Owners of family and small hotel pools want the floor, walls and waterline cleaned without standing over the job. We need a corded robotic pool cleaner that is lowered in, crawls over the whole pool by itself, scrubs, and filters the water as it goes. The buyer then lifts it out by its handle, lets it drain and empties it from above, without turning it over.

It must climb vertical walls of tile, concrete or liner, steer itself, and sink without help. The water may be chlorinated or salted, and the robot often dries in full sun. Fingers must not reach moving pump parts. Worn outer parts must be replaceable without opening any sealed electrics.

It plugs into our existing shore supply. This has a 12 mm floating cable with two power cores and one data core, and its switch is the only stop.

| Item | Target or limit |
|---|---|
| Yearly volume | 30,000 |
| Factory cost, without supply and cable | at most €260 |
| Length × width × height, handle upright | at most 480 × 480 × 520 mm |
| Dry mass | at most 12.5 kg |
| Pool cleaned | 15 × 6 m, walls 1.5 m, within 2.5 h |
| Travel speed | at least 12 m/min |
| Water filtered | at least 15 m³/h |
| Particles caught | 60 µm and larger |
| Debris held | 1 kg |
| Power at the robot's end of the cable | 29 V DC, 180 W |
| Protection | IP68, 5 m deep (0.5 bar) |
| Lift on the handle, robot full of water | 200 N |
| Hand load at the edge of anything the user opens | 50 N |

---

## What the pool asks for

Floor and walls come to 90 + 63 = 153 m². With 280 mm of brush, one pass is about 550 m. At 12 m/min that takes 46 minutes, so 2.5 h allows three passes.

The hard cases are holding on to a wall, 0.5 bar on the electrics, a stalled drive, and a 200 N lift full of water.

## Four choices that fix the layout

| Question | Chosen | Rejected, and why |
|---|---|---|
| Grip and drive | A toothed track on each side | Four driven wheels: each side still needs a belt or gears to join them. A track is belt and tread in one |
| Brush power | Taken from the track drives | A third 24 V, 1.2 A motor: 158 + 29 = 187 W, over the 180 W limit |
| Filters | Two, lifted out on either side of the motors | One large filter: the pump moves about 63 mm off centre, and a 9 N jet then loads the axles with 6.2 and 2.8 N |
| Sealing | One box for three motors and the board | Separate sealed motors: every lead needs glands under water, which costs money and adds leaks |

Cost also decides that the left side is the right side turned half round. Side walls, tracks, lids and filter frames then need one tool each.

## Three motors in one box

The gearmotors lie back to back with their flanges 130 mm from the middle. They are 92 mm long, so their tails leave a 76 mm well. The pump motor, 66 mm over its brush holders, hangs there from the lid. The pump is therefore central, and the drive shafts leave straight into the tracks.

At 5 m the water presses the lid on. In air, 16 screws and eight clips squeeze the 3 mm O-ring into a 2.3 mm groove, which is 23 %. All three shafts use the same brass carrier with a 698 bearing and a lip seal.

## One pulley with three jobs

The 19-tooth pulley pulls the track, and through it the main brushes. Its lower teeth also turn the middle brush's gear.

- Speed: 19 × 10.5 mm × 75 rpm = 15.0 m/min.
- The main brushes turn at 71 rpm. Their 42 mm radius, against the track's 33.4 mm, makes their tips run 26 % faster than the robot travels.
- The middle brush turns at 75 × 19/28 × 40/13 = 157 rpm.

| Axis | Needs | Has |
|---|---|---|
| Each drive | About 0.3 N·m: 20 N assumed for weight, drag and cable pull, shared by two, at 31.75 mm | 2.5 N·m rated, 6 at stall |
| Middle brush | Light rubbing | 2.5 / 2.09 = 1.2 N·m |
| Pump | To be measured | 0.27 N·m at 2,800 rpm, 79 W |

Structure and teeth must survive the stall. 6 N·m puts 6 / 0.03175 = 189 N into a track. The shaft's 698 bearing and a plastic 6902 race in the outer guard share the pulley's load. On a jammed middle brush the fine teeth see 295 N, so that stage is 13 mm wide. With 12.3 mm in mesh and a form factor of about 0.3, that is 295 / (12.3 × 1.5 × 0.3) = 53 MPa, against some 65 MPa at yield. Repeated jams are to be tested; if teeth fail, the drives' 3 A limit must come down. A steel hub stands between the shaft's flat and the acetal pulley.

The track is 2.4 mm shorter than its path and has no tensioner. That saves parts, but leaves nothing to take up creep, and 2.4 mm is only 0.24 % of its length. Creep must be measured on a running track; if it uses up the 2.4 mm, the track needs cords or the rollers an adjustable seat.

## Staying on the wall

An axial impeller blows out through the roof, and the jet presses the robot down. The grille has about 1,900 mm² open. At 15 m³/h the water leaves at 2.2 m/s and pushes with 4.17 kg/s × 2.2 m/s = 9 N. Weight under water is estimated at 4 N once the last air has escaped, so the weight alone needs friction of about 0.4. Without the foam in the brush tubes it would be 8 N and 0.9. Foam rings on the brushes provide the grip. They stand only 0.5 mm proud of the track's lugs, so that the tracks bear too.

## Sinking, draining and lifting

Four closed brush tubes would trap about 0.8 litre of air. That is 8 N of lift, about as much as the robot weighs in water without foam. Each tube's end cap therefore has six 6 mm holes. Two flaps in the floor drain the body when it is lifted.

For climbing, half of that lift is welcome. A six-sided bar of closed-cell foam, 125 mm long, is squeezed into each track wheel's spigot and reaches into the brush tube. Four bars of 105 cm³ lift 4 N, and water and air pass along their flats.

Floats in the handle hold it upright under water, and rubber sleeves on its pivots brake it in air. A sliding lock gives each pivot four places, so the handle can also stand diagonally. In a lift each pin takes 100 N and bears on a shelf in the side wall. The lock carries none of it.

## Emptying from above

Each filter has two pleated 50 µm screens, with about 1.4 litres between them. A rubber sleeve over the inlet closes when the flow stops. The user swings the handle aside, slides a latch, opens the lid by 48° and lifts the filter out. Chamfered guides lead it back in.

Pushing an open lid outward with 50 N at its edge, 182 mm above the hinge, loads its stop with about 270 N. The stop is the spray strip. At 2 mm it would see some 58 MPa at its root without help from its end cheeks, which is close to the yield of PC. Strip and foot are therefore 3 mm thick, for 58 × (2/3)² = 26 MPa. The strip is thickened on its inside, so the lid still opens by 48°.

## Pieces and processes

At 30,000 a year, moulding tools pay for themselves, and one moulding can carry bosses, hinges and snaps.

| Pieces | Material | Process and what it asks |
|---|---|---|
| Chassis, shroud, brush tubes | ABS | Injection moulding; draft, and slides at the chassis's flanks |
| Side walls, lids, covers, handle | ASA, for sun | Injection moulding; walls near 2.5 mm |
| Drive guards, spray strips | PC | Injection moulding |
| Gears, pulleys, arms, locks | Acetal, which hardly swells | Injection moulding; cored hubs and rims |
| Motor box and lid | PP-GF30 | Injection moulding; ribs against pressure |
| Impeller | PA6-GF30 | Injection moulding; blades must not overlap |
| Tracks; brush skins and bristles | TPU; TPE | Injection moulding; the track is an endless loop |
| Middle brush cores | ABS | Extruded and sawn; constant section |
| Drive hubs | Stainless steel | Pressed and sintered; all shape along the bore |
| Seal carriers | Brass | Turned; bearing seat true to the pilot |
| Climbing rings | Foam | Sawn from tube |
| Foam bars in the brush tubes | Extruded polystyrene, closed-cell | Cut from board with a hot wire |

Bought parts include motors, bearings, plain bushes, shaft seals, O-rings, screens, connectors, swivel and screws.

## Cable and board

The cable enters through a slotted strain relief. A clamp kinks it between two saddles, and it ends in a keyed, sealed plug on the box lid. The strain relief hands part of a pull to the roof, and the clamp stops the rest before the plug. Hooks on the shroud hold down the side walls' roofs against that pull.

The board carries a fuse, two drive bridges that report current, the pump switch and a gyro. Its controller adds up the three motors' power and shortens the pump's pulses to keep the sum within 170 W, which leaves 10 W for the board. With both drives stalled, the pump gets 170 − 76 = 94 W. The leads to the lid are about 190 mm long, so that it can lie beside the open box.

## Building and servicing it

1. Fill and close the motor box, then add cable, shroud and impeller.
2. Lower this unit into the chassis, and screw it down from below through the middle brush's bearing blocks.
3. Add side walls, handle, locks and top cover.
4. Add filters, lids with their hinge rails, and centre supports.
5. Push the foam bars into the track wheels. Add brushes, rollers, gears and pulleys, then tracks, arms, guards and side plates.

Four screws free a side plate and the guard behind it. Four more free the two wheel arms, and then track and brushes come off. One screw frees the top cover over the impeller. The box stays shut for both.

## Check against the brief

The lids' gaskets and the changes of material, asked for below, are not in the model that follows yet; they hold up its release.

| Target | Verdict |
|---|---|
| Cost | Not costed; to be added up from quotes before release. Shared left and right parts, no brush motor and one sealed box serve it |
| 480 × 480 × 520 mm | Met: about 420 × 420 × 470 mm |
| 12.5 kg | 11 kg estimated; to be weighed |
| Pool in 2.5 h | Time for four passes at 15 m/min; real coverage, steered by the two tracks and the gyro, to be tested |
| 12 m/min | Met at rated speed: 15 m/min |
| 15 m³/h | To be tested; the blades' pitch alone would sweep 29 m³/h |
| 60 µm | Not met: the screens hold 50 µm, but the lids' open seams lead past them, see below; leakage past them to be tested |
| 1 kg of debris | Room for it: about 2.8 litres; flow with the filters that full to be tested |
| 29 V, 180 W | Met in normal work: 158 W at the motors. With both drives stalled they would take about 176 W, which leaves only 4 W for the board, and an overloaded pump alone could briefly draw 7.8 A × 24 V = 187 W, over the limit. The board therefore holds the pump back, so that the motors stay within 170 W; both to be tested |
| IP68, 0.5 bar | To be tested on each box |
| Chlorinated or salted water | Not met: the seal carriers' C360 brass loses zinc in it, and the 304 springs pit. They must become dezincification-resistant brass and 316; the sintered drive hubs need a named grade, such as 316L |
| Full sun | Not shown: ASA suits it, but the other outer plastics need UV-stabilised grades, not yet specified |
| 200 N lift | To be tested |
| 50 N by hand | To be tested; 26 MPa worked out for the lid's stop |
| Fingers out of the pump | Met by size: the grille's slots are under 5 mm wide, and the gaps in the guard below the impeller are at most 4 mm. The test finger for the smallest children is 5.6 mm thick. With one ring fewer, the grille's inner slots would be 10.8 mm wide and let a child's finger reach the blades. The close bars may cost flow, which the test at 15 m³/h must show |

Weak spots:

- The lids have no gaskets. An estimated 780 mm² of seam stays open, against 4,300 mm² of inlet. By area about 15 % of the water would pass unfiltered, so each lid needs a soft gasket, with small gaps along the roof that still let the air out. Its seat has to be worked out, as the seams are only about 0.5 mm wide, and so has its push on latch and hinge; latching by hand is then to be tested.
- Wall climbing is to be tested. Cable pull and drag come on top of the weight under water: the 20 N assumed for all three would need friction of 20 / 9 = 2.2, which wet foam won't give. Pull and drag must be measured, and impeller and grille changed for a stronger jet if 9 N can't hold them. At the waterline the front brush leaves the water and loses its lift, so that stretch needs its own trial. With a little air still trapped, the robot would weigh about 6 N without its foam, so only 6 − 4 = 2 N remains to sink it. The foam bars must be cut to a length that suits its measured weight under water; sinking is then to be tested.
- A strip about 17 mm wide in the middle is not brushed. Overlapping passes must cover it.

design.py (build123d, millimetres) builds the pieces and their assembly, and ends with product, the parts list, where each made piece names the folder of its shop programs. Its other words: bodies: what moves as one, the first standing still; joins: how the copies of a body hold; joints: a tree, each at 0 in the pose drawn; stops: copies that meet at the end of a range; couples: gears, screws, belts and cables; rolls: how it runs on the floor; springs: their two ends; cables: drawn only; order: each copy with the way it comes from, and how far; show: about six seconds of the product at work; along: threaded on before the wire is fixed; yearly: how many are made in a year; spec: the ratings, loads, sizes and flows of such a product; drives: what moves each axis; tools: tool points with their payload. Part 1 of 3:

FILE: design.py
"""Corded, tracked pool cleaner with two drives, three brush lines and two top-loading filters."""

import functools
from math import acos, asin, atan2, copysign, cos, degrees, hypot, pi, radians, sin, sqrt, tan

from build123d import *


# x runs along the brushes, y is the way of travel (front at -y), z is up. The left side is the right side turned half round.

# Mouldings
SHELL = 2.5  # wall of covers
DRAFT = 1
DEEP = 0.6  # draft of deep cores
PILOT, CLEAR, BOSS = 3.3, 4.5, 8.5  # for 4.2 thread-forming screws
PILOT_S, CLEAR_S, BOSS_S = 2.8, 3.8, 7.2  # for 3.5 thread-forming screws
PRESS = 0.06  # interference of pressed mouldings, on the diameter

# Stations across the robot, from the middle
CHASSIS_X = 159
WALL_X = CHASSIS_X + SHELL
TRACK_X = (164, 186)
FLANGE_X, FLANGE_D = (186.5, 188.5), 68  # outer flanges of wheels and pulley
ARM_X = 189.5
GUARD_X = 194.5
EAR_X = 200
PLATE_X = 205.5

# Axes of one side, as (y, z)
AXLE_Z = 36
WHEEL_Y = 168
PULLEY_Z = 135
ROLLER_Y, ROLLER_Z, ROLLER_R = 65.5, 121, 26
ROLLER_RACE_X = (169, 181)  # bearing 6005
PULLEY_RACE_X = (181.5, 188.5)  # bearing 6902

# Track and gears
TOOTH_PITCH, LUGS = 10.5, 47
BELT, LUG, TOOTH = 3, 6.6, 2.5  # thickness of the band, height of a lug, height of a tooth
MODULE, PULLEY_TEETH, WHEEL_TEETH, GEAR_TEETH = 3, 19, 20, 28
FINE_MODULE, STAGE_TEETH, PINION_TEETH, SHIFT = 1.5, 40, 13, 0.3
PULLEY_R, WHEEL_R = (teeth * TOOTH_PITCH / (2 * pi) - BELT / 2 for teeth in (PULLEY_TEETH, WHEEL_TEETH))  # over the tips
GEAR_Z = PULLEY_Z - MODULE * (PULLEY_TEETH + GEAR_TEETH) / 2
MIDDLE_Z = GEAR_Z - FINE_MODULE * (STAGE_TEETH + PINION_TEETH) / 2
STAGE_X = (162.5, 175.5)  # wide enough for the motor's stall torque on a jammed middle brush
GEAR_POST_D = 14

# Main brushes
TUBE_X, TUBE_R, CUP_R = (7, 150), 22.8, 34.5
BRUSH_R = 42
SKIN_X, SKIN, BLADE_ROWS = (9, 149), 2.2, 12
RING_X, RING_BORE = (96, 122), 48
BUSH_BORE, BUSH_D, BUSH_L, BUSH_FLANGE = 16, 18, 12, (24, 1)  # flanged plain bush of a wheel or pinion
JOURNAL_D = BUSH_BORE - 0.08  # at its root
CENTRE_PIN_D = 10
VENT_D, CAP_VENTS, CAP_VENT_R = 6, 6, 12  # holes through which a brush tube floods and drains
LIFT = BRUSH_R - AXLE_Z

# Chassis
FLOOR_Z, FLOOR = 12, 3
TUB_Y = 122
FLANGE_Y, FLANGE_Z = 139, (74, 77)
RAIL_SCREWS, RAIL_SCREW_Y = (-129.5, -9.5, 9.5, 129.5), 131
PEG_Y = 116  # where a centre support pegs into the tub
CHANNEL_Y, CHANNEL_Z = 34, 62
VENT_Y, VENT_Z = 24, 58  # holes that let the air out at each end of the middle brush's tunnel
FOOT_X, FOOT_Y = 142, 24  # screws through the brush bearings into the motor box
DOWEL_X, DOWEL_D, DOWEL_L = 120, 8, 2.8  # pegs under the motor box, which line its shafts up with the pulleys
SPRUE_D = 5  # the stub between them, through which the box is filled
GUIDE_Y, GUIDE_Z, GUIDE_LEAD = (10.2, 13.6), 96, (6, 20)  # of a filter's guides; their lead-in, across and down
INLET_X, INLET_L, INLET_W = 50, 118, 19
DRAIN_X, DRAIN_D = -76, 66
ARM_SCREWS = ((111, 25), (111, 45))
WALL_SCREW = (113, 66)
PLATE_SCREW = (131, 46)
POCKET_Y, POCKET_Z = (50.5, 99.5), 54.5

# Roof, lids and latches
TOP_Z, CROWN_R = 259, 730
ROOF_Y, SEAM_X = 43.5, 54
CABLE_X, NOTCH_R = 61.5, 9
COVER_SCREW_X = -55
VALLEY_X, VALLEY_Z = 44, 245.5  # floor of the valley that runs over the lids and the top cover
LID_PULL = 44  # elevation of the lid's line of draw
LIP_EDGE, LIP_SLOPE = (-150, 91), 42
LIP_SCREWS, LIP_SCREW_AT = (-85, 0, 85), (36, 13.5)  # along the slope and behind the face
HINGE_Y, HINGE_Z, HINGE_X = -151, 104, 134.5
HINGE_PIN_D, EYE_D = 4, 4.3
LID_OPEN = 48
LATCH_Z, LATCH_TRAVEL, LATCH_SCREW = 226, 5, (39, -62, 228)

# Handle: u along the grip, v across it, w up from the pivot
PIVOT_Z, SLOT_W, HEAD_D = 211.5, 14.6, 17  # a pivot pin's neck runs in the slot, its ball head lies in a notch
NECK_D, SLEEVE_D, SHANK_AF = 12, 15.2, 9.5
LINTEL_Z = (PIVOT_Z + HEAD_D / 2 + 0.3, 223.4)  # the shelf over the slot, on which the heads lift the robot
INNER_NOTCH, OUTER_NOTCH = 14.5, 41  # the left leg stands in an inner notch, the right leg in an outer one
SKEW = degrees(atan2(OUTER_NOTCH - INNER_NOTCH, 2 * (CHASSIS_X - 2)))
HEAD_U, STUB_U, LEG_U, SEAM_U, END_U = 158, 169.5, 178, 189, 206
NECK_U = HEAD_U + 0.6
TOE_IN = 3.5  # of a leg, at its foot
CRADLE_U = 65
LEG_V = 16.5
TOP_SCREW_W = 160
FLOAT_SEAM_U = 168
LOCK_X, LOCK_Z, LOCK_TRAVEL, LOCK_HALF = 144.5, 199, 9.5, 31.5
SEAT_Z, SEAT_SCREW, SEAT_TAB_Y = 182, (146.5, 56.3, 188), 21
SPRING_X, SPRING_Z = CHASSIS_X - 3.9, LOCK_Z + 4  # where the spring bears on the lock
TIE_Y, TIE_Z = (13.2, 20), 241  # rails under a side wall's roof, by which the shroud holds it down against cable and handle

# Motor unit
BOX_X, BOX_Y, BOX_Z, BOX_WALL = 132, 34.5, (CHANNEL_Z + FLOOR, 168), 3.5  # inside, at the rim
RIM_X, RIM_Y, RIM, BEAD = 147, 44.5, 4.3, 1.2
LID_Z = BOX_Z[1] + 3.5
LID_SCREW = (141.5, 38)
CLIP_X = (-84, -28, 28, 84)
CLIP_WALL, CLIP_BARB, CLIP_RAMP = 1.5, 0.8, 18  # a clip's wall, the height of its barb and the angle of the barb's lead-in
RIB_X, RIM_SCREW_Y = (-112, -56, 0, 56, 112), 43  # a screw over each rib holds the long sides down on the O-ring
END_SCREW_X = 140.5  # and one over each drive shaft holds the ends down
NOSE = 6  # from a motor's face to the head of its seal carrier
CARRIER_THREAD, CARRIER_PITCH, CARRIER_L, CARRIER_HEAD, CARRIER_AF = 16, 1.5, 24, 16, 27
CARRIER_BORE, CARRIER_SEAT = 8.5, 2.5  # the bearing's shoulder, from the face that seals
CARRIER_STEP, CARRIER_RELIEF = (15, 2), (3, 13.8)  # clears the inner ring (diameter, floor); the thread's relief (width, diameter)
REGISTER_D, REGISTER_L, REGISTER_PLAY = 17, 10, 0.02  # the carrier's pilot, in the H7 register of a motor's nose
SEAT_FACE = BOX_Z[1] + NOSE  # of the lid's two bosses
SHAFT_D, RACE_D = 8, 19
SOCKET_AT, SOCKET_D, SOCKET_Z = (-95, -12), 26, 196
LEG_AT, LEG_Z = (38, 20), 180
SHROUD_R, SHROUD_Z = 30.5, (214, 240)
IMPELLER_Z = (218, 236)
CLAMP_X, CLAMP_Y, CLAMP_SPAN, LEAD_D = -9, 31, 18, 8
SADDLE_Z = LID_Z + 3  # under the cable
CLAMP_Z = SADDLE_Z + LEAD_D - 0.5
BOARD_X, BOARD_Z, BOARD_SIZE = 39, 74, (166, 64)
BOARD_HOLES = [(x, side * y) for x, y in ((-78.5, 15), (7, 27.5), (78.5, 27.5)) for side in (1, -1)]
POUCH_X, POUCH = -86, (70, 46, 12)  # of desiccant
# The sockets stand in the corners of the open well between the gear motors, beside the pump motor
BOARD_PLUGS = dict(zip(("pump", "left", "supply", "right"), ((x - BOARD_X, y) for x, y in ((31, 26.5), (-31, 26.5), (-31, -26.5), (31, -26.5)))))

# Filters
FILTER_Y, FILTER_X, FILTER_Z = 83.5, 128, (22, 208)
FILTER_HALF, FILTER_LEAN = 31.5, 4  # half the depth at the floor, and the lean of the panels
HOOK_X, TOE_X = (-72, 90), (-80, 0, 80)
PANEL_RIM, CATCH_HALF, CATCH_DEPTH = 12, 4, 9  # depth of a panel's rim; the catch in the middle of each side

# Middle brush
CORE_X, CORE_BORE = (7, 124), 11.5
HEX_AF, BRISTLE_R = 10, 31

SIDE = Plane.YZ  # sketches on it are (y, z), and it faces +x
HALF_TURN = Rot(0, 0, 180)


# ---------------------------------------------------------------- drafted features

def outline(corners, z=0.0, inset=0.0):
    """A closed wire at height z through corners (u, v) or (u, v, radius), moved inward by inset."""
    points = [Vector(c[0], c[1], z) for c in corners]
    sense = copysign(1, sum(a.cross(b).Z for a, b in zip(points, points[1:] + points[:1])))
    bends = []
    for k, corner in enumerate(corners):
        come, go = (points[k] - points[k - 1]).normalized(), (points[(k + 1) % len(points)] - points[k]).normalized()
        turn = atan2(come.cross(go).Z, come.dot(go))
        at = points[k] + Vector(0, 0, sense).cross(come + go) * (inset / (1 + cos(turn)))
        r = max(corner[2] - inset * copysign(1, turn * sense), 0.2) if len(corner) > 2 and corner[2] else 0
        reach = r * tan(abs(turn) / 2)
        bends.append((at - come * reach, at + (go - come).normalized() * (r / cos(turn / 2) - r) if r else None, at + go * reach))
    edges = []
    for (start, middle, end), after in zip(bends, bends[1:] + bends[:1]):
        if middle is not None:
            edges.append(Edge.make_three_point_arc(start, middle, end))
        if (after[0] - end).length > 1e-5:
            edges.append(Edge.make_line(end, after[0]))
    return Wire(edges)


def rect(u0, u1, v0, v1, r=0):
    return [(u0, v0, r), (u1, v0, r), (u1, v1, r), (u0, v1, r)]


def both(half):
    """Corners (or circles) of one half, and their mirror image about u = 0."""
    return list(half) + [(-c[0], *c[1:]) for c in reversed(half) if c[0]]


def headings(circles):
    """The direction of each tangent from one circle (u, v, r) to the next; r is negative where the outline is hollow."""
    return [atan2(b[1] - a[1], b[0] - a[0]) - asin((b[2] - a[2]) / hypot(b[0] - a[0], b[1] - a[1])) for a, b in zip(circles, circles[1:] + circles[:1])]


def around(circles):
    """Corners of the outline that runs anticlockwise round these circles."""
    ways, corners = headings(circles), []
    for k, (u, v, r) in enumerate(circles):
        turn = copysign((ways[k] - ways[k - 1]) * copysign(1, r) % (2 * pi), r)
        parts = 1 if abs(turn) < radians(150) else 2
        for part in range(parts):
            way, far = ways[k - 1] + turn * (part + 0.5) / parts, r / cos(turn / parts / 2)
            corners.append((u + far * sin(way), v - far * cos(way), abs(r)))
    return corners


def stack(corners, levels, at=Plane.XY):
    """A ruled loft of one outline through levels (z, inset)."""
    return at * Solid.make_loft([outline(corners, z, inset) for z, inset in levels], ruled=True)


def taper(height, draft=DRAFT):
    return abs(height) * tan(radians(draft))


def block(corners, z0, z1, draft=DRAFT, inset=0.0, at=Plane.XY):
    """An outline at z0, drawn to z1 with draft; a negative draft widens it."""
    if not draft:
        return at * Solid.extrude(Face(outline(corners, z0, inset)), (0, 0, z1 - z0))
    return stack(corners, [(z0, inset), (z1, inset + taper(z1 - z0, draft))], at)


def post(d, z0, z1, u=0.0, v=0.0, draft=DRAFT, at=Plane.XY):
    """A round boss or core pin, d across at z0."""
    base, height = Plane((u, v, z0), x_dir=(1, 0, 0), z_dir=(0, 0, copysign(1, z1 - z0))), abs(z1 - z0)
    return at * (Solid.make_cone(d / 2, d / 2 - taper(height, draft), height, base) if draft else Solid.make_cylinder(d / 2, height, base))


def turned(corners, u=0.0, v=0.0, at=Plane.XY):
    """A section of (radius, z) corners, revolved."""
    return at * (Pos(u, v) * Solid.revolve(Plane.XZ * Face(outline(corners)), 360, Axis.Z))


def across(corners, y0, y1, draft=0, inset=0.0):
    """An outline in (x, z), drawn from y0 to y1."""
    return block(corners, -y0, -y1, draft, inset, Plane.XZ)


def along(corners, x0, x1, draft=0, inset=0.0):
    """An outline in (y, z), drawn from x0 to x1."""
    return block(corners, x0, x1, draft, inset, SIDE)


def ring_of(shape, count, start=0):
    return [Rot(0, 0, start + 360 * k / count) * shape for k in range(count)]


def paired(*shapes):
    """These features, and the same turned half round."""
    return [*shapes, *(HALF_TURN * shape for shape in shapes)]


def quad(u, v):
    return [(u, v), (-u, v), (-u, -v), (u, -v)]


def polar(r, angle):
    return r * cos(radians(angle)), r * sin(radians(angle))


def cut(*tools):
    add(list(tools), mode=Mode.SUBTRACT)


def teeth(module, count, tip, root, z0, z1, shift=0.0, backlash=0.3, draft=DEEP):
    """Involute teeth, one of them on +x, full size at z0."""
    pitch, pressure = module * count / 2, radians(20)
    base, involute = pitch * cos(pressure), lambda angle: tan(angle) - angle
    half = lambda r: (pi * module / 2 + 2 * shift * module * tan(pressure) - backlash) / (2 * pitch) + involute(pressure) - involute(acos(min(base / r, 1)))

    def section(z, less):
        edges, radii = [], (root, (max(root, base) + tip) / 2, tip)
        spot = lambda k, side, r: Vector(*polar(r - less, degrees(2 * pi * k / count + side * (half(r) - less / r))), z)
        for k in range(count):
            edges += [Edge.make_three_point_arc(*(spot(k, -1, r) for r in radii)), Edge.make_line(spot(k, -1, tip), spot(k, 1, tip)),
                      Edge.make_three_point_arc(*(spot(k, 1, r) for r in radii[::-1])), Edge.make_line(spot(k, 1, root), spot(k + 1, -1, root))]
        return Wire(edges)

    return Solid.make_loft([section(z0, 0), section(z1, taper(z1 - z0, draft))], ruled=True) if draft else Solid.extrude(Face(section(z0, 0)), (0, 0, z1 - z0))


def hexagon(across_flats):
    return [polar(across_flats / sqrt(3), 60 * k) for k in range(6)]


def flatted(d, flat, z0, z1, draft=0):
    """A shaft or bore with one flat, which faces +x."""
    return post(d, z0, z1, draft=draft) & block(rect(-d, flat - d / 2, -d, d), z0, z1, draft)


# ---------------------------------------------------------------- lids

# The lid's line from the ledge up to the roof, as (y, z): over the middle, at the crease, on the cheek and at the end
LID_LINE = [(-190, 143), (-177, 167), (-160, 193), (-137, 220), (-112, 240), (-82, 252), (-36, 258.3)]
LID_CREASE = [(-178, 138), (-166, 161), (-150, 186), (-128, 212), (-105, 231), (-79, 242), (-36, 247.2)]
LID_CHEEK = [(-160, 128), (-148, 151), (-132, 174), (-112, 196), (-92, 211), (-70, 219), (-36, 223.5)]
LID_SIDE = [(-140, 116), (-131, 130), (-120, 145), (-106, 161), (-88, 176), (-66, 186), (-36, 191)]
VALLEY_DEPTH = [0, 0.3, 2.5, 6, 8.5, 10, 11.2]
CREASE_X, CHEEK_X, LID_X = 127, 148, 164.2
LEDGE = (4.5, 4)  # how far the ledge stands out, and how far it falls
WALL_EDGE = [(130.5, 84), (132, 114, 8), (94, 165, 16), (57, 166.5, 8), (55, 238, 13)]  # seam of lid and side wall
LIP = Plane((0, *LIP_EDGE), x_dir=(-1, 0, 0), z_dir=(0, sin(radians(LIP_SLOPE)), cos(radians(LIP_SLOPE))))  # y runs up the slope, z inward
DRAW = Vector(0, -cos(radians(LID_PULL)), sin(radians(LID_PULL)))
LATCH_WINDOW = rect(-30, 30, -88, -57, 6)


def moved_in(points, depths):
    """Each point of a line moved square to the line, toward the inside of the lid."""
    line, out = [Vector(*p) for p in points], []
    for k, (p, depth) in enumerate(zip(line, depths)):
        come, go = ((line[i + 1] - line[i]).normalized() for i in (max(k - 1, 0), min(k, len(line) - 2)))
        out.append(tuple(p + (come + go).cross(Vector(0, 0, 1)) * (depth / (1 + come.dot(go))))[:2])
    return out


def lid_section(x, points, inset, lean=0.0):
    """The lid's section at x, ledge included; lean gives the end face its draft."""
    (y, z), (out, fall) = points[0], LEDGE
    line = moved_in([(y - out - 3, z - 50), (y - out, z - fall), *points], [inset] * (len(points) + 2))
    line += [(-30 + inset, line[-1][1]), (-30 + inset, 50 - inset)]
    spots = [Vector(x - lean * (Vector(0, y, z).dot(DRAW) - 160), y, z) for y, z in line]
    straight = [Edge.make_line(spots[k - 1], spots[k]) for k in (-2, -1, 0, 1, 2)]
    return Wire([Edge.make_spline(spots[2:-2], parameters=list(range(len(points)))), *straight])


@functools.cache
def lid_form(inset=0.0):
    """The solid that the lid's skin (or, with inset, the room under it) bounds."""
    crown = lambda x: [tuple(a + (b - a) * (x / CREASE_X) ** 2 for a, b in zip(p, q)) for p, q in zip(LID_LINE, LID_CREASE)]
    floor = lambda x: lid_section(x + copysign(0.35 * inset, -x) * bool(x), moved_in(crown(x), VALLEY_DEPTH), inset)
    runs = [Solid.make_loft([floor(-VALLEY_X), floor(0), floor(VALLEY_X)])]
    for side in (1, -1):
        rim = lid_section(side * (SEAM_X + 0.35 * inset), crown(SEAM_X), inset)
        shoulder = lid_section(side * 90, crown(90), inset)
        crease = lid_section(side * (CREASE_X - 0.4 * inset), LID_CREASE, inset)
        cheek = lid_section(side * (CHEEK_X - 0.8 * inset), LID_CHEEK, 0.62 * inset)
        end = lid_section(side * (LID_X - 0.9 * inset), LID_SIDE, 0.42 * inset, side * tan(radians(DEEP)))
        runs += [Solid.make_loft([floor(side * VALLEY_X), rim]), Solid.make_loft([rim, shoulder, crease]), Solid.make_loft([crease, cheek, end])]
    return runs[0].fuse(*runs[1:], glue=True).solid()


def lid_trim():
    """All that lies beyond the lid's rim: the roof, the side walls and the lip."""
    gap = 0.45
    wall = along([(0, 40), (-130, 40), *[(-y, *rest) for y, *rest in WALL_EDGE], (0, WALL_EDGE[-1][1])], -180, 180, inset=-gap)
    return [wall, along(rect(-ROOF_Y - 0.2, 0, 30, 280), -181, 181), block(rect(-182, 182, -90, 120), 0, -90, 0, at=LIP), along(rect(-200, -40, 20, 85), -183, 183)]


def lip_screw(x):
    """The face of a boss that the lip is screwed to; z runs out along the screw."""
    return Plane(LIP.from_local_coords((x, *LIP_SCREW_AT)), x_dir=(1, 0, 0), z_dir=-DRAW)


def latch_screw(side):
    return Plane((side * LATCH_SCREW[0], *LATCH_SCREW[1:]), x_dir=(1, 0, 0), z_dir=-DRAW)


def latch_window(inset=0.0):
    """The finger window, cut along the line of draw."""
    return Solid.make_loft([outline(LATCH_WINDOW, 243, inset + k * -0.02).moved(Pos(DRAW * k)) for k in (-13, 13)], ruled=True)


def make_lid():
    seats = [lip_screw(x) for x in LIP_SCREWS] + [latch_screw(side) for side in (1, -1)]
    rib = [(-48, LATCH_Z + 3), (-70, LATCH_Z + 3), (-95, 251), (-49, 251)]  # holds the latch down
    inside = [post(BOSS_S, 0, -45, draft=-DEEP, at=seat) for seat in seats]
    inside += [Solid.make_loft([Wire.make_polygon([(side * (30.6 + way * (0.6 + 0.011 * (Vector(0, y, z).dot(DRAW) - 190))), y, z) for y, z in rib]) for way in (1, -1)], ruled=True) for side in (1, -1)]
    with BuildPart() as lid:
        add(lid_form())
        cut(lid_form(SHELL).cut(*inside))
        cut(*lid_trim())
        cut(latch_window())
        cut(*(post(PILOT_S, 0.1, -45, draft=DEEP, at=seat) & lid_form(SHELL + 0.4) for seat in seats))
    return lid.part


LIP_HINGE, CELL_DEPTH = LIP.to_local_coords(Vector(0, HINGE_Y, HINGE_Z)), 5


def lip_cells():
    """Three rows of slanted cells, which follow the arch of the lip's upper edge."""
    pitch, web, slant, edge, cells = 17, 2, 5, 128.5, []
    for row in range(3):
        for k in range(-7 - row % 2, 8):
            x, half = (k + row % 2 / 2) * pitch, (pitch - web) / 2
            r = 6 if abs(x) < 115 else 1
            corners = [(x - half - slant / 2, 0, 1), (x + half - slant / 2, 0, r), (x + half + slant / 2, 1, 1), (x - half + slant / 2, 1, r)]
            corners = [(max(-edge, min(u, edge)), top, r) for u, top, r in corners]
            cells.append([(u, 3.5 + (row + top) * (52 - 21 * (u / CREASE_X) ** 2) / 3 - top * web, r) for u, top, r in corners])
    return cells


def make_lip():
    """The lip under the lid's ledge. Its cells are blind, so that the pump draws no water through them; it carries the hinge eyes."""
    depth, hinge = CELL_DEPTH + 1.5, LIP_HINGE
    opening = LIP.to_local_coords((lid_form(SHELL + 0.1) & block(rect(-170, 170, 1.5, 90), 0, 1, 0, at=LIP))).faces().sort_by(Axis.Z)[0]
    back = both([(131, 1.6), (131, 36.4), (126, 38), (106, 43), (80, 48.8), (40, 54), (0, 55.5)])
    eye = around([(hinge.Y - 3.8, 1, 1), (hinge.Y + 7, 1, 1), (hinge.Y, hinge.Z, 4.6)])
    with BuildPart() as lip:
        extrude(opening, SHELL, (0, 0, 1))
        add(block(back, 1, depth))
        cut(*(block(cell, -0.1, CELL_DEPTH, 2) for cell in lip_cells()))
        for side in (1, -1):  # hinge eyes
            for x in (HINGE_X - 3.6, HINGE_X + 3.6):
                add(along(eye, side * x - 2, side * x + 2) & block(rect(side * x - 1.6, side * x + 1.6, 1.6, 30), 1, 16))
            cut(post(EYE_D, side * (HINGE_X - 6.5), side * (HINGE_X + 6.5), hinge.Y, hinge.Z, 0, SIDE))
        for x in LIP_SCREWS:  # screw tabs
            s, n = LIP_SCREW_AT
            add(block(rect(x - 6, x + 6, s - 2.8, s + taper(n - 6, LID_PULL - LIP_SLOPE)), 6, n + 4.5, LID_PULL - LIP_SLOPE))
            cut(block(rect(x - 2, x + 2, s - 4, s + 2), n + 5, n - 2))
    return lip.part


BOLT_HALF, BOLT_Z, BOLT_NOSE = 11, 13.4, 15.9


def make_latch():
    """A thumb pad and a bolt that reaches under the top cover."""
    pad = [(-81, 0), (-80.8, 9.8, 1.5), (-74, 14.6, 5), (-68, 14.6, 9), (-58, 11.5, 12), (-47.3, 14), (-47, 0)]
    bolt = [(-51, 12.4), (-51, 16.5), (-39.5, 16.7), (-39.5, BOLT_NOSE), (-43, BOLT_Z), (-46.8, BOLT_Z), (-47, 0), (-48, 0), (-48, 12.4)]  # its ramp lets the lid be pushed shut
    with BuildPart() as latch:
        add(along(pad, -30, 30) & block(rect(-28.4, 28.4, -82, -46, 7), 0, 20))
        add(block(rect(-32, 32, -72, -50), 0, 2.6))
        add(along(bolt, -12, 12) & block(rect(-BOLT_HALF, BOLT_HALF, -50.6, -39), 0, 18))
        cut(along([(pad[0][0], -3), *pad[1:-1], (pad[-1][0], -3)], -30, 30, inset=2.2) & block(rect(-26.2, 26.2, -79.6, -48, 5), -1, 20))
    return latch.part


def ear_section():
    """The corners of a slanted screw ear of the latch housing, as (y, z); the last two are its underside."""
    return [tuple(latch_screw(1).from_local_coords((0, s, t)))[1:] for s, t in ((-5.5, 0), (5.5, 0), (5.5, SHELL), (-5.5, SHELL))]


HOUSING_Z, HOUSING_X = LATCH_Z - 2.2, 34.6


def make_latch_housing():
    """Its walls rise to the lid, so that the pump draws little water through the finger window."""
    stop, (x, y, _) = -81 - LATCH_TRAVEL, LATCH_SCREW
    plan = both([(5.6, -97.4), (5.6, stop - 2.6), (HOUSING_X, stop - 2.6, 3), (HOUSING_X, -44.3, 3)])
    with BuildPart() as housing:
        add(block(plan, HOUSING_Z, 246, DEEP) & lid_form(SHELL + 0.3))
        add([along(ear_section(), side * 33, side * 45) & block(rect(-44.5, 44.5, -80, -50), HOUSING_Z, 240) for side in (1, -1)])
        cut(block(both([(3, -95), (3, stop), (32.2, stop), (32.2, -46.9)]), LATCH_Z - 0.1, 246, -DEEP))
        cut(block(rect(-BOLT_HALF - 0.3, BOLT_HALF + 0.3, -48, -43), LATCH_Z + BOLT_Z - 0.4, 246, -DRAFT))
        cut(*(block(rect(side * x - 1.9, side * x + 1.9, y - 1.4, y + 3.2), 222, 236, -DRAFT) for side in (1, -1)))
    return housing.part


STRIP = 3  # thickness of a spray strip, which stops the open lid, and of its foot, on which the rail stands
RAIL_Z, SHELF_Z = FLANGE_Z[1] + STRIP, (89.4, 92)
RAIL_FACE = [(-FLANGE_Y, RAIL_Z), (-FLANGE_Y - 0.2, SHELF_Z[0])]  # under the shelf, as (y, z)


def lug_width(x):
    return block(rect(x - 2.1, x + 2.1, -160, -120), RAIL_Z, 113, DEEP)


def make_hinge_rail():
    """Carries the lid's hinge. Its shelf runs close under the lip, so that the pump draws through the inlets."""
    base, (under, top), half, back = RAIL_Z, SHELF_Z, CHASSIS_X - 0.2, -TUB_Y - 1
    section = [(back, base), *RAIL_FACE, (-154, under), (-154, top - 0.2), (-136.8, top), (-136.6, base + SHELL), (back, base + SHELL)]
    lug = around([(-FLANGE_Y + 1.5, base + 2, 1.5), (back - 2, base + 2, 1.5), (-134, 108, 3), (HINGE_Y, HINGE_Z, 4.6), (-142.6, 96.4, -2.9)])
    with BuildPart() as rail:
        add(along(section, -160, 160) & block(both([(half - 6, -153), (half, -146), (half, back + 1)]), base, top + 1, DEEP))
        add([post(BOSS, base + 1, base + 14, x, -RAIL_SCREW_Y) for x in RAIL_SCREWS])
        for x in (HINGE_X, -HINGE_X):
            add(along(lug, x - 3, x + 3) & lug_width(x))
            cut(post(HINGE_PIN_D, x - 3, x + 3, HINGE_Y, HINGE_Z, 0, SIDE))
        cut(*(post(PILOT, base, base + 14, x, -RAIL_SCREW_Y, DEEP) for x in RAIL_SCREWS))
    return rail.part


STRIP_X, STRIP_Y, STRIP_Z, STRIP_R = 156, -186, 40, 45.5


def make_spray_strip():
    half, inner, outer, foot = STRIP_X, STRIP_R, STRIP_R + STRIP, FLANGE_Z[1]
    bore = lambda r, x: post(2 * r, -x, x, -WHEEL_Y, STRIP_Z, 0, SIDE)
    span = block(rect(-half, half, STRIP_Y, -FLANGE_Y + 4), foot, 95)
    with BuildPart() as strip:
        add(bore(outer, half + 1) & span)
        add(block(rect(-half + 0.1, half - 0.1, STRIP_Y, STRIP_Y + 2.2), 82, 91))  # stiffening edge
        add(block(rect(0.3 - half, half - 0.3, -FLANGE_Y - 1, -123), foot, foot + STRIP, 0))
        cut(bore(inner, half + 1) & block(rect(-half + 2, half - 2, -190, -FLANGE_Y), foot - 1, 95))  # leaves a cheek at each end
        cut(along(rect(-FLANGE_Y - 0.3, -120, foot + STRIP, 95), -half - 1, half + 1))
        cut(*(post(CLEAR, foot - 1, foot + STRIP + 1, x, -RAIL_SCREW_Y, 0) for x in RAIL_SCREWS))
    return strip.part


# ---------------------------------------------------------------- roof and side walls

def crown(inset=0.0):
    """The sphere that the roof is a part of."""
    return Pos(0, 0, TOP_Z - CROWN_R) * Rot(90, 0, 0) * Solid.make_sphere(CROWN_R - inset)


def valley(inset=0.0):
    """The end of the lid's valley in the top cover; it bends round the outlet."""
    rise = 16
    dip = Solid.make_loft([outline(rect(-x, x, -70, -y, 8), z + inset, inset * 0.5) for x, y, z in ((VALLEY_X, 35, VALLEY_Z), (VALLEY_X + rise, 29, VALLEY_Z + rise))], ruled=True)
    return dip - turned([(0, 230), (46 + inset, 230), (33 + inset, 263), (0, 270)])


def grille_slots():
    sector = lambda r0, r1, angle, web: (post(2 * r1, 252, 262, draft=-2) - post(2 * r0, 252, 262, draft=2)) & block([(0, 0), polar(60, 0), polar(60, angle)], 251, 263, -2, web / 2)
    return [slot for r0, r1, start in ((7, 11.4, 0), (13.4, 17.8, 30), (19.8, 23.8, 0), (25.8, 29.9, 30)) for slot in ring_of(sector(r0, r1, 60, 2.3), 6, start)]


COVER_SCREW_Z = 249  # under the screw's head
TONGUE_Y, TONGUE_Z = 22, 253.5


def make_top_cover():
    """Hooked in on the right and screwed on the left: one screw opens the way to the impeller."""
    plan = rect(-SEAM_X + 0.2, SEAM_X - 0.2, -ROOF_Y, ROOF_Y)
    tab = around([(-CABLE_X, 0, NOTCH_R - 0.3), (-50, -8.2, 0.5), (-50, 8.2, 0.5)])
    with BuildPart() as cover:
        add([block(plan, 240, 262, DEEP), block(tab, 252, 262)])
        add(crown(), mode=Mode.INTERSECT)
        cut(*paired(valley()))
        cut((block(rect(-80, 80, -50, 50), 230, 262, 0) & crown(SHELL)).cut(*paired(valley(-SHELL))))
        add(turned([(SHROUD_R + 0.1, SHROUD_Z[1] + 0.2), (SHROUD_R + 2, SHROUD_Z[1] + 0.2), (SHROUD_R + 2.2, 257), (SHROUD_R - 0.1, 257)]))  # outlet duct
        for y in (-TONGUE_Y, TONGUE_Y):  # tongues under the right side wall
            add(across([(SEAM_X - 3, TONGUE_Z + 2), (SEAM_X - 2.9, TONGUE_Z - 2.2), (SEAM_X + 4.9, TONGUE_Z - 2.2), (SEAM_X + 5, TONGUE_Z), (SEAM_X - 0.4, TONGUE_Z), (SEAM_X - 0.5, TONGUE_Z + 2)], y - 5, y + 5))
        add(post(12.4, 255.3, COVER_SCREW_Z - 2.2, COVER_SCREW_X))
        cut(post(8.4, COVER_SCREW_Z, 262, COVER_SCREW_X, draft=-DRAFT), post(CLEAR, 245, 250, COVER_SCREW_X, draft=0))
        cut(*grille_slots())
    return cover.part


HOOD = both([WALL_EDGE[-2][:2], WALL_EDGE[-1]])
HOOD_X, HOOD_Z = 134, 172
ROOF_WEDGE = [(SEAM_X, 244), (HOOD_X - 0.5, 238.8), (HOOD_X, 236), (141, 236), (102, 270), (SEAM_X, 270)]  # as (x, z)


def roof(inset=0.0):
    """The arch from a side wall to the top cover, in the wall's own coordinates."""
    wedge = ROOF_WEDGE if not inset else [(SEAM_X - 2, 225), (141 + 12.6 - 1.52 * inset, 225), (102 - 1.52 * inset, 270), (SEAM_X - 2, 270)]
    return SIDE.to_local_coords(across(wedge, -50, 50) & along(rect(-ROOF_Y, ROOF_Y, 200, 280), SEAM_X - 3, 146, DEEP, inset) & crown(inset))


def cable_notch():
    return SIDE.to_local_coords(block(around([(CABLE_X, 0, NOTCH_R), (50, 8.7, 0.5), (50, -8.7, 0.5)]), 248, 264, 0))


def button_window():
    return block(rect(-18, 18, LINTEL_Z[1], 246), LOCK_X - 0.5, WALL_X + 1, -DEEP)


def seat_screw(side):
    """Under the head of a screw that goes through the hood's side into the lock seat, in the wall's own coordinates."""
    x, y, z = SEAT_SCREW
    return Plane((side * y, z, x), x_dir=(0, 0, 1), z_dir=(side, 0, 0))


def seat_screw_hole(side):
    return [post(7.6, 0, 3, draft=0, at=seat_screw(side)), post(CLEAR_S, 0, -3, draft=0, at=seat_screw(side))]


def make_side_wall():
    foot = [(102, 72), (104, 58), (126, 58, 4), (130, 66)]
    lap = [(125, RAIL_Z - 2), (FLANGE_Y, RAIL_Z - 2, 1), (FLANGE_Y, 87), (134, 95), (134.4, 114.8, 10), (95.3, 167.5, 18), (50, 169.3), (50, 150)]
    slot = around([(side * (OUTER_NOTCH + 2.8), PIVOT_Z, SLOT_W / 2) for side in (-1, 1)])  # long enough for the full diagonal
    vents = [rect(y, y + 4.2, 223, top, 0.6) for y, top in ((22, 235), (27.6, 235), (33.2, 235), (38.8, 235))] + [[(44.4, 223, 0.6), (51.5, 223, 0.6), (51.5, 228, 3), (44.4, 234.6, 0.6)]]
    (web, edge), (under, over) = TIE_Y, LINTEL_Z
    tie = [(web, TIE_Z - SHELL), (edge, TIE_Z - SHELL), (edge, TIE_Z), (web + 1.7, TIE_Z), (web + 1.7, TOP_Z), (web, TOP_Z)]
    flipped = lambda corners, side: [(side * c[0], *c[1:]) for c in corners]
    with BuildPart() as wall:
        add(block(both(foot + WALL_EDGE), CHASSIS_X, WALL_X, 0))
        add([block(flipped(lap, side), CHASSIS_X, WALL_X, 0) for side in (1, -1)])  # laps behind the lids' cheeks and closes the rails' ends
        add(block(HOOD, CHASSIS_X, HOOD_X, -DEEP) & block(rect(-60, 60, HOOD_Z, 250), CHASSIS_X, HOOD_X - 1))
        add(block(rect(-23, 23, 232, 239.8, 2), 136, WALL_X))
        add(roof())
        cut(block(HOOD, CHASSIS_X, HOOD_X - 1, -DEEP, SHELL), roof(SHELL))
        add([block(flipped(tie, side), SEAM_X + 1, 140, -0.5) & roof(1) for side in (1, -1)])
        cut(cable_notch())
        add(block(rect(-21, 21, under, over + 1), CHASSIS_X, LOCK_X + 3.7))  # lintel
        for side in (1, -1):  # ribbed pockets beside the button
            add(block(flipped([(17, under), (53.5, under), (53.5, 236.5, 11), (17, 236.5)], side), CHASSIS_X, 150))
            cut(*(block(flipped(vent, side), WALL_X + 0.1, 152) for vent in vents))
        cut(button_window())
        cut(stack(slot, [(CHASSIS_X - 0.1, 0), (WALL_X - 0.6, 0), (WALL_X, -0.6)]))
        cut(*(block(rect(y - 2.7, y + 2.7, SEAT_Z - 0.5, SEAT_Z + 5), CHASSIS_X - 1, WALL_X + 1, 0) for y in (-SEAT_TAB_Y, SEAT_TAB_Y)))
        cut(post(SHAFT_D + 2, CHASSIS_X, WALL_X, 0, PULLEY_Z, 0), post(24, CHASSIS_X, WALL_X, 0, GEAR_Z, 0))
        for side in (1, -1):
            y, z = side * WALL_SCREW[0], WALL_SCREW[1]
            cut(post(31, CHASSIS_X, WALL_X, side * ROLLER_Y, ROLLER_Z, 0))
            add(post(13.6, WALL_X, 171.5, y, z))
            cut(post(BOSS + 1, CHASSIS_X, 169, y, z), post(CLEAR, 168, 172, y, z, 0))
            cut(*seat_screw_hole(side))
    return wall.part


def make_handle_lock():
    """A notched bar that holds the handle's pin in one of four places; its button pushes it down."""
    top, notch, front, half = PIVOT_Z + 0.5, HEAD_D / 2 + 0.1, CHASSIS_X - 0.2, LOCK_HALF  # the teeth stand above the head's middle, so that it can't cam them down
    low, high = LINTEL_Z[1] + LOCK_TRAVEL + 0.1, 240.5  # of the button
    with BuildPart() as lock:
        add(block(rect(-half, half, LOCK_Z, 235.4), LOCK_X, LOCK_X + 3, 0))
        cut(block(rect(-24, 24, top, LINTEL_Z[1] - 1), LOCK_X, LOCK_X + 3, 0))
        add(block(rect(-half, half, LOCK_Z, top), LOCK_X + 3, front, DEEP))
        cut(*(post(2 * notch, LOCK_X, front + 1, y, PIVOT_Z, -DRAFT) for y in (-INNER_NOTCH, INNER_NOTCH)))
        cut(block(rect(-3.7, 3.7, LOCK_Z - 1, SPRING_Z), LOCK_X + 3, front + 1, -DEEP))  # takes the spring's end
        add(block(rect(-1, 1, LOCK_Z, SPRING_Z + 1), LOCK_X + 3, SPRING_X - 3.9, DEEP))
        add(block(rect(-17.6, 17.6, low, high, 2), LOCK_X, WALL_X - 0.3))
        add([SIDE.to_local_coords(post(1.4, high - 1, high + 0.14 - taper(x - LOCK_X), x, 4.5 * k, 0)) for x in (148.5, 153, 157.5) for k in range(-3, 4)])  # grip dots
        cut(block(rect(-15.4, 15.4, low + 2, high - 2, 1), LOCK_X, WALL_X - 2.5))
        outer = [(19.6, LOCK_Z + 2, 0.6), (half - 2, LOCK_Z + 2, 0.6), (half - 2, top - 2, 0.6), (25.2, top - 2, 0.6), (24.2, LOCK_Z + 7)]
        inner = [(5.6, LOCK_Z + 1.8, 0.5), (10.4, LOCK_Z + 1.8, 0.5), (5.6, SPRING_Z + 1.8, 0.5)]
        cores = [both([(5, SPRING_Z + 2.4, 0.6), (3.8, top - 2, 0.6)]), *([(side * y, *rest) for y, *rest in core] for core in (outer, inner) for side in (1, -1))]
        cut(*(block(core, LOCK_X, front - 2, DEEP) for core in cores))
    return lock.part


def seat_pilot(side):
    return post(PILOT_S, 0, -12.6, draft=0, at=seat_screw(side))


def make_lock_seat():
    """Guides the lock and seats its spring. It fills the hood, so that the pump draws little water through the handle's slot."""
    back, front, low, half = LOCK_X - 0.2, CHASSIS_X - 0.2, SEAT_Z - SHELL, 53.8
    with BuildPart() as seat:
        add(block(HOOD, back - SHELL, back, 0, SHELL + 0.1) & block(rect(-60, 60, low, 250), back - SHELL, back, 0))
        add(block(rect(-half, half, low, SEAT_Z), back, front, DEEP))
        add([block(rect(y - 1.1, y + 1.1, low + 1, LOCK_Z - LOCK_TRAVEL), back, front, DEEP) for y in (-4.9, 4.9)])
        add(block(rect(-1, 1, low + 1, LOCK_Z - LOCK_TRAVEL), back, SPRING_X - 3.9, DEEP))
        for side in (1, -1):  # a guide that keeps the lock from cocking, and the far side of an outer notch
            add(block(rect(side * (LOCK_HALF + 0.25), side * (LOCK_HALF + 2.1), low + 1, 234), back, back + 2.8, DEEP))
            add(block(rect(side * (OUTER_NOTCH + HEAD_D / 2 + 0.3), side * (half - 1), PIVOT_Z - 7, PIVOT_Z + 7), back, front, DEEP))
        add([block(rect(y - 2.2, y + 2.2, SEAT_Z - 0.3, SEAT_Z + 2.6), back, WALL_X - 0.8, DEEP) for y in (-SEAT_TAB_Y, SEAT_TAB_Y)])
        for side in (1, -1):  # bosses for screws that are driven from the filter bays
            x, _, z = SEAT_SCREW
            boss = post(BOSS_S, 0, -14, draft=0, at=seat_screw(side)) + block(rect(side * 42, side * 56, z - BOSS_S / 2, z + BOSS_S / 2), back, x, 0)
            add(boss & block(rect(side * 44, side * (half - 0.05), z - 5, z + 5), back, x + 5, DEEP))
            cut(seat_pilot(side))
    return seat.part


def cable_seat():
    """The roof's face where the cable enters."""
    lean = asin(CABLE_X / CROWN_R)
    return Plane((CABLE_X, 0, TOP_Z - CROWN_R * (1 - cos(lean))), x_dir=(cos(lean), 0, -sin(lean)), z_dir=(sin(lean), 0, cos(lean)))


RELIEF_H, CABLE_D = 54, 12


RELIEF_BORE = [(CABLE_D / 2, RELIEF_H), (CABLE_D / 2 - 0.55, 2), (LEAD_D / 2 - 0.1, 0.5)]  # grips the cable, whose foam jacket ends here


def make_strain_relief():
    neck, roof, slope = NOTCH_R + 0.2, 2.6, 0.25  # the flanges slope for draft, and nip the roof
    flat = CABLE_X - SEAM_X + 0.3  # the neck's square side bears on the top cover and keeps it from turning
    with BuildPart() as relief:
        with BuildSketch(Plane.XZ):
            Polygon((LEAD_D / 2, -7), (12, -7), (12, -roof - slope), (flat - 0.5, -roof), (flat - 0.5, -slope), (16, slope), (16, 2.7), (13, 4), (10, RELIEF_H - 1), (9, RELIEF_H),
                    *RELIEF_BORE, align=None)
        revolve(axis=Axis.Z)
        add(block(around([(0, 0, neck), (1 - flat, neck - 1.4, 1), (1 - flat, 1.4 - neck, 1)]), -roof - 0.2, 0, 0) - post(CABLE_D, -roof - 1, 1, draft=0))
        for k in range(7):  # slots, turned a quarter from one to the next, let it bend
            low, high = 9 + 5.6 * k, 11.8 + 5.6 * k
            slots = [across(rect(4, 20, low, high), 0, y, -DRAFT) for y in (20, -20)] if k % 2 else [across(rect(-20, 20, low, high), 4, 20, -DRAFT)]
            cut(*paired(*slots))
    return relief.part


# ---------------------------------------------------------------- guards and side plates

GUARD = around([(100.5, 70, 1), (ROLLER_Y, ROLLER_Z, 36), (43.7, 153.2, -2.5), (0, PULLEY_Z, 44.5), (-43.7, 153.2, -2.5), (-ROLLER_Y, ROLLER_Z, 36), (-100.5, 70, 1)])[1:-1] + [(-101.5, 70), (101.5, 70)]
GUARD_Z = 92  # its open lower edge


def guard_form(inset=0.0):
    dome = block(GUARD, WALL_X - inset, GUARD_X - inset, inset=inset)
    return dome.fillet(7.5 - inset, [e for e in dome.edges().group_by(Axis.Z)[-1] if e.center().Y > 75])


def guard_trim():
    return block(rect(-120, 120, 50, GUARD_Z), WALL_X - 1, GUARD_X + 1, -DEEP)

def make_drive_guard():
    wall = 2.2
    with BuildPart() as guard:
        add([guard_form(), block(GUARD, WALL_X, WALL_X + 2, inset=-1.2)])  # with a bead at its foot
        cut(guard_form(wall))
        for side in (1, -1):  # flared feet over the track
            add(block(rect(side * 100.4, side * 105, GUARD_Z, GUARD_Z + 3), WALL_X, ARM_X - 3.5))
        cut(guard_trim())
        for side in (1, -1):  # sleeves that hold the rollers' races
            add(post(30, GUARD_X - 1, ROLLER_RACE_X[1], side * ROLLER_Y, ROLLER_Z))
            cut(post(25.6, ROLLER_RACE_X[1], GUARD_X - wall, side * ROLLER_Y, ROLLER_Z), post(CLEAR, ARM_X, GUARD_X, side * ROLLER_Y, ROLLER_Z, 0))
        x0, x1 = PULLEY_RACE_X  # spigot for the pulley's race
        add(turned([(0, x0), (7, x0), (7.49, x0 + 0.5), (7.5 + PRESS / 2, x1 - 3), (7.5 + PRESS / 2, x1), (8.7, x1), (8.8, GUARD_X - 1), (0, GUARD_X - 1)], 0, PULLEY_Z))
        cut(post(11, GUARD_X, x0 + wall, 0, PULLEY_Z))
    return guard.part


PLATE = around(both([(176.5, 42.3, 31), (63, 117, -27.5), (0, 136, 30.5)]))
PLATE_EAR = [(81.5, 78), (81.5, 145, 16), (22, 114), (22, 78)]
PLATE_SLOTS, PLATE_SCREW_X, EAR_SCREW_X = (-105, -35, 35, 105), PLATE_X - 4, EAR_X - 3.5


def plate_form(inset=0.0):
    """The side plate's outside or, with inset, its room: a skirt, a broad bevel and a flat face."""
    skirt = 197.5 - 0.6 * inset
    form = stack(PLATE, [(ARM_X - inset, inset), (skirt, inset + 0.3), (PLATE_X - inset, 18 + 0.2 * inset)])
    return form.fillet(4 - inset, form.edges().filter_by_position(Axis.Z, skirt - 0.01, skirt + 0.01))


def plate_ears(inset=0.0):
    ear = stack(PLATE_EAR, [(GUARD_X - inset, inset), (EAR_X - 2.4 - 0.6 * inset, inset + 0.1), (EAR_X - inset, 4.5 + 0.3 * inset)])
    return [ear, ear.mirror(Plane.YZ)]


def guard_notch():
    """Where the guard passes the skirt."""
    return block(both([(82, 80), (82, GUARD_Z - 0.6), (110, GUARD_Z - 0.6), (110, 200)]), ARM_X - 3, GUARD_X)


def plate_openings():
    """Notches under the wheels' flanges, and drain slots."""
    return [*(block(rect(side * 150, side * 186, 0, 18), ARM_X - 2, PLATE_X, -DRAFT) for side in (1, -1)),
            *(block(rect(y - 5.5, y + 5.5, 17.5, 21), 194, PLATE_X, -DRAFT) for y in PLATE_SLOTS)]


PLATE_SEATS = [(side * y, z, seat, face) for side in (1, -1) for (y, z), seat, face in ((PLATE_SCREW, PLATE_SCREW_X, PLATE_X), ((ROLLER_Y, ROLLER_Z), EAR_SCREW_X, EAR_X))]


def make_side_plate():
    with BuildPart() as plate:
        add([plate_form(), *plate_ears()])
        cut(plate_form(SHELL), *plate_ears(2.2))
        cut(guard_notch(), *plate_openings())
        for y, z, seat, face in PLATE_SEATS:
            add(post(13, face - 1, seat - 2, y, z))
            cut(post(9, seat, face + 1, y, z, -3), post(CLEAR, seat - 3, face, y, z, 0))
        add(post(19, PLATE_X - 1, ARM_X + 0.5, 0, GEAR_Z))  # holds the gear on its post
        cut(post(GEAR_POST_D + 1.2, ARM_X, PLATE_X - SHELL, 0, GEAR_Z))
    return plate.part


# ---------------------------------------------------------------- handle

FLOAT = both([(12.5, 182.5, 6), (63, 226.5, 11), (48, 242.5, 18), (0, 255.5, 110)])
HORN = [(74, 221, 22), (62, 246.5, 3), (52, 242.5, 2.8)]
LEG = [(-LEG_V, 176), (-LEG_V, -19, LEG_V - 1), (LEG_V, -19, LEG_V - 1), (LEG_V, 176)]
GRIP = both([(0, 163, 20), (11.6, 165.4, 7), (17, 170.6, 7), (17, 199, 11), (0, 201, 30)])
CRADLE = both([(0, 162.5, 20), (12, 165, 8), HORN[0], (61.5, 247), (0, 247.5)])


def cradle_room(inset=0.0, end=CRADLE_U + 3.6):
    """What the side core of one cradle forms: the trough, and the opening between the horns."""
    half = [(0, 165.1, 18), (11, 167.3, 6), (71, 221.5, 19.5), (60.8, 242.4), (53.4, 236.9), (51, 239.3), (60, 246.2), (60, 262)]
    return along(both(half), SEAM_U + 1, end, DEEP, inset - 0.5)


def cradle_window():
    return along(both([(31, 220.5, 6), (49, 238.1), (49, 270)]), CRADLE_U + 6, CRADLE_U - 2, DEEP)


def leg_form(inset=0.0):
    """The inner half of a leg, with the gusset that runs out under the cradle."""
    gusset = [(LEG_U - TOE_IN, -25), (SEAM_U + 12, -25), (SEAM_U + 12, 182), (76, 182), (76, 168), (LEG_U - 1, 159.5, 32)]  # as (u, w)
    levels = [(-LEG_V - 0.1, 4 + 1.15 * inset), (-11, 0.5 + inset), (0, inset), (11, 0.5 + inset), (LEG_V + 0.1, 4 + 1.15 * inset)]
    return stack(gusset, levels, Plane.XZ) & (along(LEG, SEAM_U + 1, LEG_U - 36, DEEP, inset) if inset else along(LEG, SEAM_U, 70))


def shank_hole(u0, u1):
    """Keeps a pivot pin from turning while its screw is driven."""
    return along(hexagon(SHANK_AF + 0.2), u0, u1)


def grip_blend():
    """The grip flares into the face of a cradle."""
    flare = Solid.make_loft([outline(GRIP, CRADLE_U - back, -out) for back, out in ((9, -0.05), (4, 0.7), (1, 2.6), (-1, 5.5))])
    return SIDE * flare & along(CRADLE, 0, SEAM_U, inset=0.2)


def make_handle():
    """Grip, two cradles and the inner halves of both legs."""
    roofed = lambda u: block(both([(80, 300), (80, u + 1.2), (0, u)]), -30, 260, 0, at=Plane((0, 0, 0), (0, -1, 0), (0, 0, 1)))  # drafts an inner end face
    with BuildPart() as half:
        add(along(CRADLE, CRADLE_U - 1, SEAM_U) & roofed(CRADLE_U))
        add(leg_form())
        add(turned([(0, STUB_U - 0.5), (7, STUB_U - 0.5), (10.5, STUB_U + 2), (10.5, LEG_U + 2), (0, LEG_U + 2)], at=SIDE) & roofed(STUB_U))
        cut(leg_form(SHELL))
        cut(cradle_room())
        cut(cradle_window())
        for side in (1, -1):  # a fine groove frames each rim
            frame = rect(CRADLE_U + 6, SEAM_U + 3, side * 53.2, side * 59.2)
            cut((block(frame, 239.6, 250, 0) - block(frame, 239, 251, 0, 0.9)) & cradle_room(-0.2) & along([(side * 51, 238), (side * 61, 245.7), (side * 61, 251), (side * 51, 251)], CRADLE_U, SEAM_U))
        for side in (1, -1):  # ribs that seat the float
            add(along([(side * 36, 204), (side * 37.5, 205.3), (side * 44.3, 197.4), (side * 42.8, 196.1)], CRADLE_U + 3, CRADLE_U + 14, DEEP))
        add(post(BOSS + 0.4, LEG_U - 33, SEAM_U, 0, TOP_SCREW_W, DEEP, SIDE) & leg_form(1))
        cut(post(PILOT, SEAM_U, LEG_U - 15, 0, TOP_SCREW_W, DEEP, SIDE))
        cut(post(16, SEAM_U, STUB_U + 3, draft=DEEP, at=SIDE), shank_hole(STUB_U - 1, STUB_U + 4))
    with BuildPart() as handle:
        add(along(GRIP, -CRADLE_U - 2, CRADLE_U + 2))
        add(paired(grip_blend()))
        add(paired(half.part))
        cut(*paired(along(GRIP, CRADLE_U + 6, 0, DEEP, SHELL) & cradle_room(0.15, -1)))
    return handle.part


LEG_COVER = both([(LEG_V, -19, LEG_V - 1), (LEG_V, 169, 7), *HORN, (56.5, 236.5, 6), (62.5, 225.5, 9), (12.8, 182, 6)])
LEG_STEP = [(END_U - 7 - TOE_IN, -30), (END_U + 9, -30), (END_U + 9, 89), (END_U - 7, 66)]  # the lower leg is flatter, as (u, w)


def make_leg_cover():
    wall = 2.2
    with BuildPart() as cover:
        add(stack(LEG_COVER, [(SEAM_U, 0), (END_U - 6, 0.2), (END_U - 1.6, 0.9), (END_U, 2.4)], SIDE))
        cut(across(LEG_STEP, -20, 20))
        cut(along(LEG_COVER, SEAM_U - 1, END_U - wall, DRAFT, wall) - across(LEG_STEP, -21, 21, inset=-wall))
        for w, face in ((0, END_U - 9.4), (TOP_SCREW_W, END_U)):
            add(post(13, face - 1, SEAM_U, 0, w, at=SIDE))
            cut(post(9, SEAM_U + SHELL, face + 1, 0, w, -DRAFT, SIDE), post(CLEAR, SEAM_U - 1, face, 0, w, 0, SIDE))
    return cover.part


def scoop(end, way, inset=0.0):
    """The finger hollow in the top of a float, open to its end."""
    plan = [(end - way * 30, -19, 16), (end + way * 14, -23.6), (end + way * 14, 23.6), (end - way * 30, 19, 16)]
    tilt = Plane((end, 0, 0), z_dir=(way * sin(radians(3)), 0, cos(radians(3))), x_dir=(cos(radians(3)), 0, -way * sin(radians(3))))
    top = 249.5 if way < 0 else 251
    return Pos(-way * top * sin(radians(3)), 0, 0) * stack([(u - end, *rest) for u, *rest in plan], [(top - 10 + inset, 9 + inset * 0.45), (top - 8, 6 + inset * 1.1), (top + 9, -5 + inset * 1.2)], tilt)


FLOAT_WALL = 2.5  # for a depth of 5 m


def make_float():
    end = CRADLE_U + 4
    with BuildPart() as cup:
        add(along(FLOAT, FLOAT_SEAM_U, end, DEEP))
        cut(scoop(end, -1))
        cut(along(FLOAT, FLOAT_SEAM_U, end + FLOAT_WALL, DEEP, FLOAT_WALL) - scoop(end, -1, -FLOAT_WALL))
        cut(post(3, end - 1, end + 0.5, 0, 228, 0, SIDE))  # dimple
        skin = along(FLOAT, FLOAT_SEAM_U + 1, end, DEEP, -1) - along(FLOAT, FLOAT_SEAM_U + 2, end - 1, DEEP, 0.18)
        cut(*(block(rect(FLOAT_SEAM_U - 12, FLOAT_SEAM_U - 9, v - 3, v + 3), 240, 260, 0) & skin for v in (-19, 19)))  # shallow marks beside the seam
    return cup.part


def make_float_cap():
    with BuildPart() as cap:
        add(along(FLOAT, FLOAT_SEAM_U, END_U, DEEP))
        fillet(cap.edges().group_by(Axis.X)[-1], 2)
        cut(scoop(END_U, 1))
        add(along(FLOAT, FLOAT_SEAM_U, FLOAT_SEAM_U - 2.5, 0, FLOAT_WALL + 0.05))  # tongue of the welded seam
        cut(along(FLOAT, FLOAT_SEAM_U - 2.5, END_U - FLOAT_WALL, DEEP, FLOAT_WALL + 1.2) - scoop(END_U, 1, -FLOAT_WALL))
        for side in (1, -1):  # ribs that the leg cover retains
            add(along([(side * 35.5, 204.3), (side * 37.2, 205.8), (side * 40.2, 202.4), (side * 38.5, 200.9)], FLOAT_SEAM_U, SEAM_U - 0.2, DEEP))
        cut(post(3, END_U - 0.5, END_U + 1, 0, 218, 0, SIDE))  # dimple
    return cap.part


def make_pivot_pin():
    """The head's shoulder, behind the side wall, keeps the handle from sliding out. The shank is a hexagon."""
    neck, head, deep, tip = NECK_D / 2, HEAD_D / 2, 6, SEAM_U - 0.1
    start, rim = HEAD_U - deep, sqrt(head ** 2 - deep ** 2)
    with BuildPart() as pin:
        with BuildSketch(Plane.XZ):
            with BuildLine():
                Polyline((head, HEAD_U), (head, NECK_U), (neck + 0.06, NECK_U), (neck - 0.06, STUB_U), (0, STUB_U), (0, start), (rim, start))
                RadiusArc((rim, start), (head, HEAD_U), -head)
            make_face()
        revolve(axis=Axis.Z)
        add(stack(hexagon(SHANK_AF), [(STUB_U, 0), (tip - 1.5, 0.2), (tip, 0.9)]))
        cut(turned([(0, start), (4.5, start), (4.4, HEAD_U - 2), (2.8, HEAD_U - 2), (2.6, SEAM_U - 14), (PILOT / 2 + 0.13, SEAM_U - 14), (PILOT / 2 - 0.05, tip), (0, tip)]))
    return pin.part


def make_pivot_sleeve():
    """Stretched over the pin's neck and squeezed in the slot, it brakes the handle with about 0.1 N m: enough to stand it up in air."""
    bore, r, end = NECK_D / 2 - 0.15, SLEEVE_D / 2, STUB_U - 0.2
    with BuildPart() as brake:
        add(turned([(bore + 0.06, NECK_U), (r + 0.03, NECK_U), (r - 0.08, end - 1.5), (r - 0.7, end), (bore - 0.06, end)]))
    return brake.part


# ---------------------------------------------------------------- chassis

def inlet(inset=0.0):
    """The front inlet slot in plan."""
    return rect(INLET_X - INLET_L / 2 + inset, INLET_X + INLET_L / 2 - inset, -FILTER_Y - INLET_W / 2 + inset, -FILTER_Y + INLET_W / 2 - inset, 3 - inset)
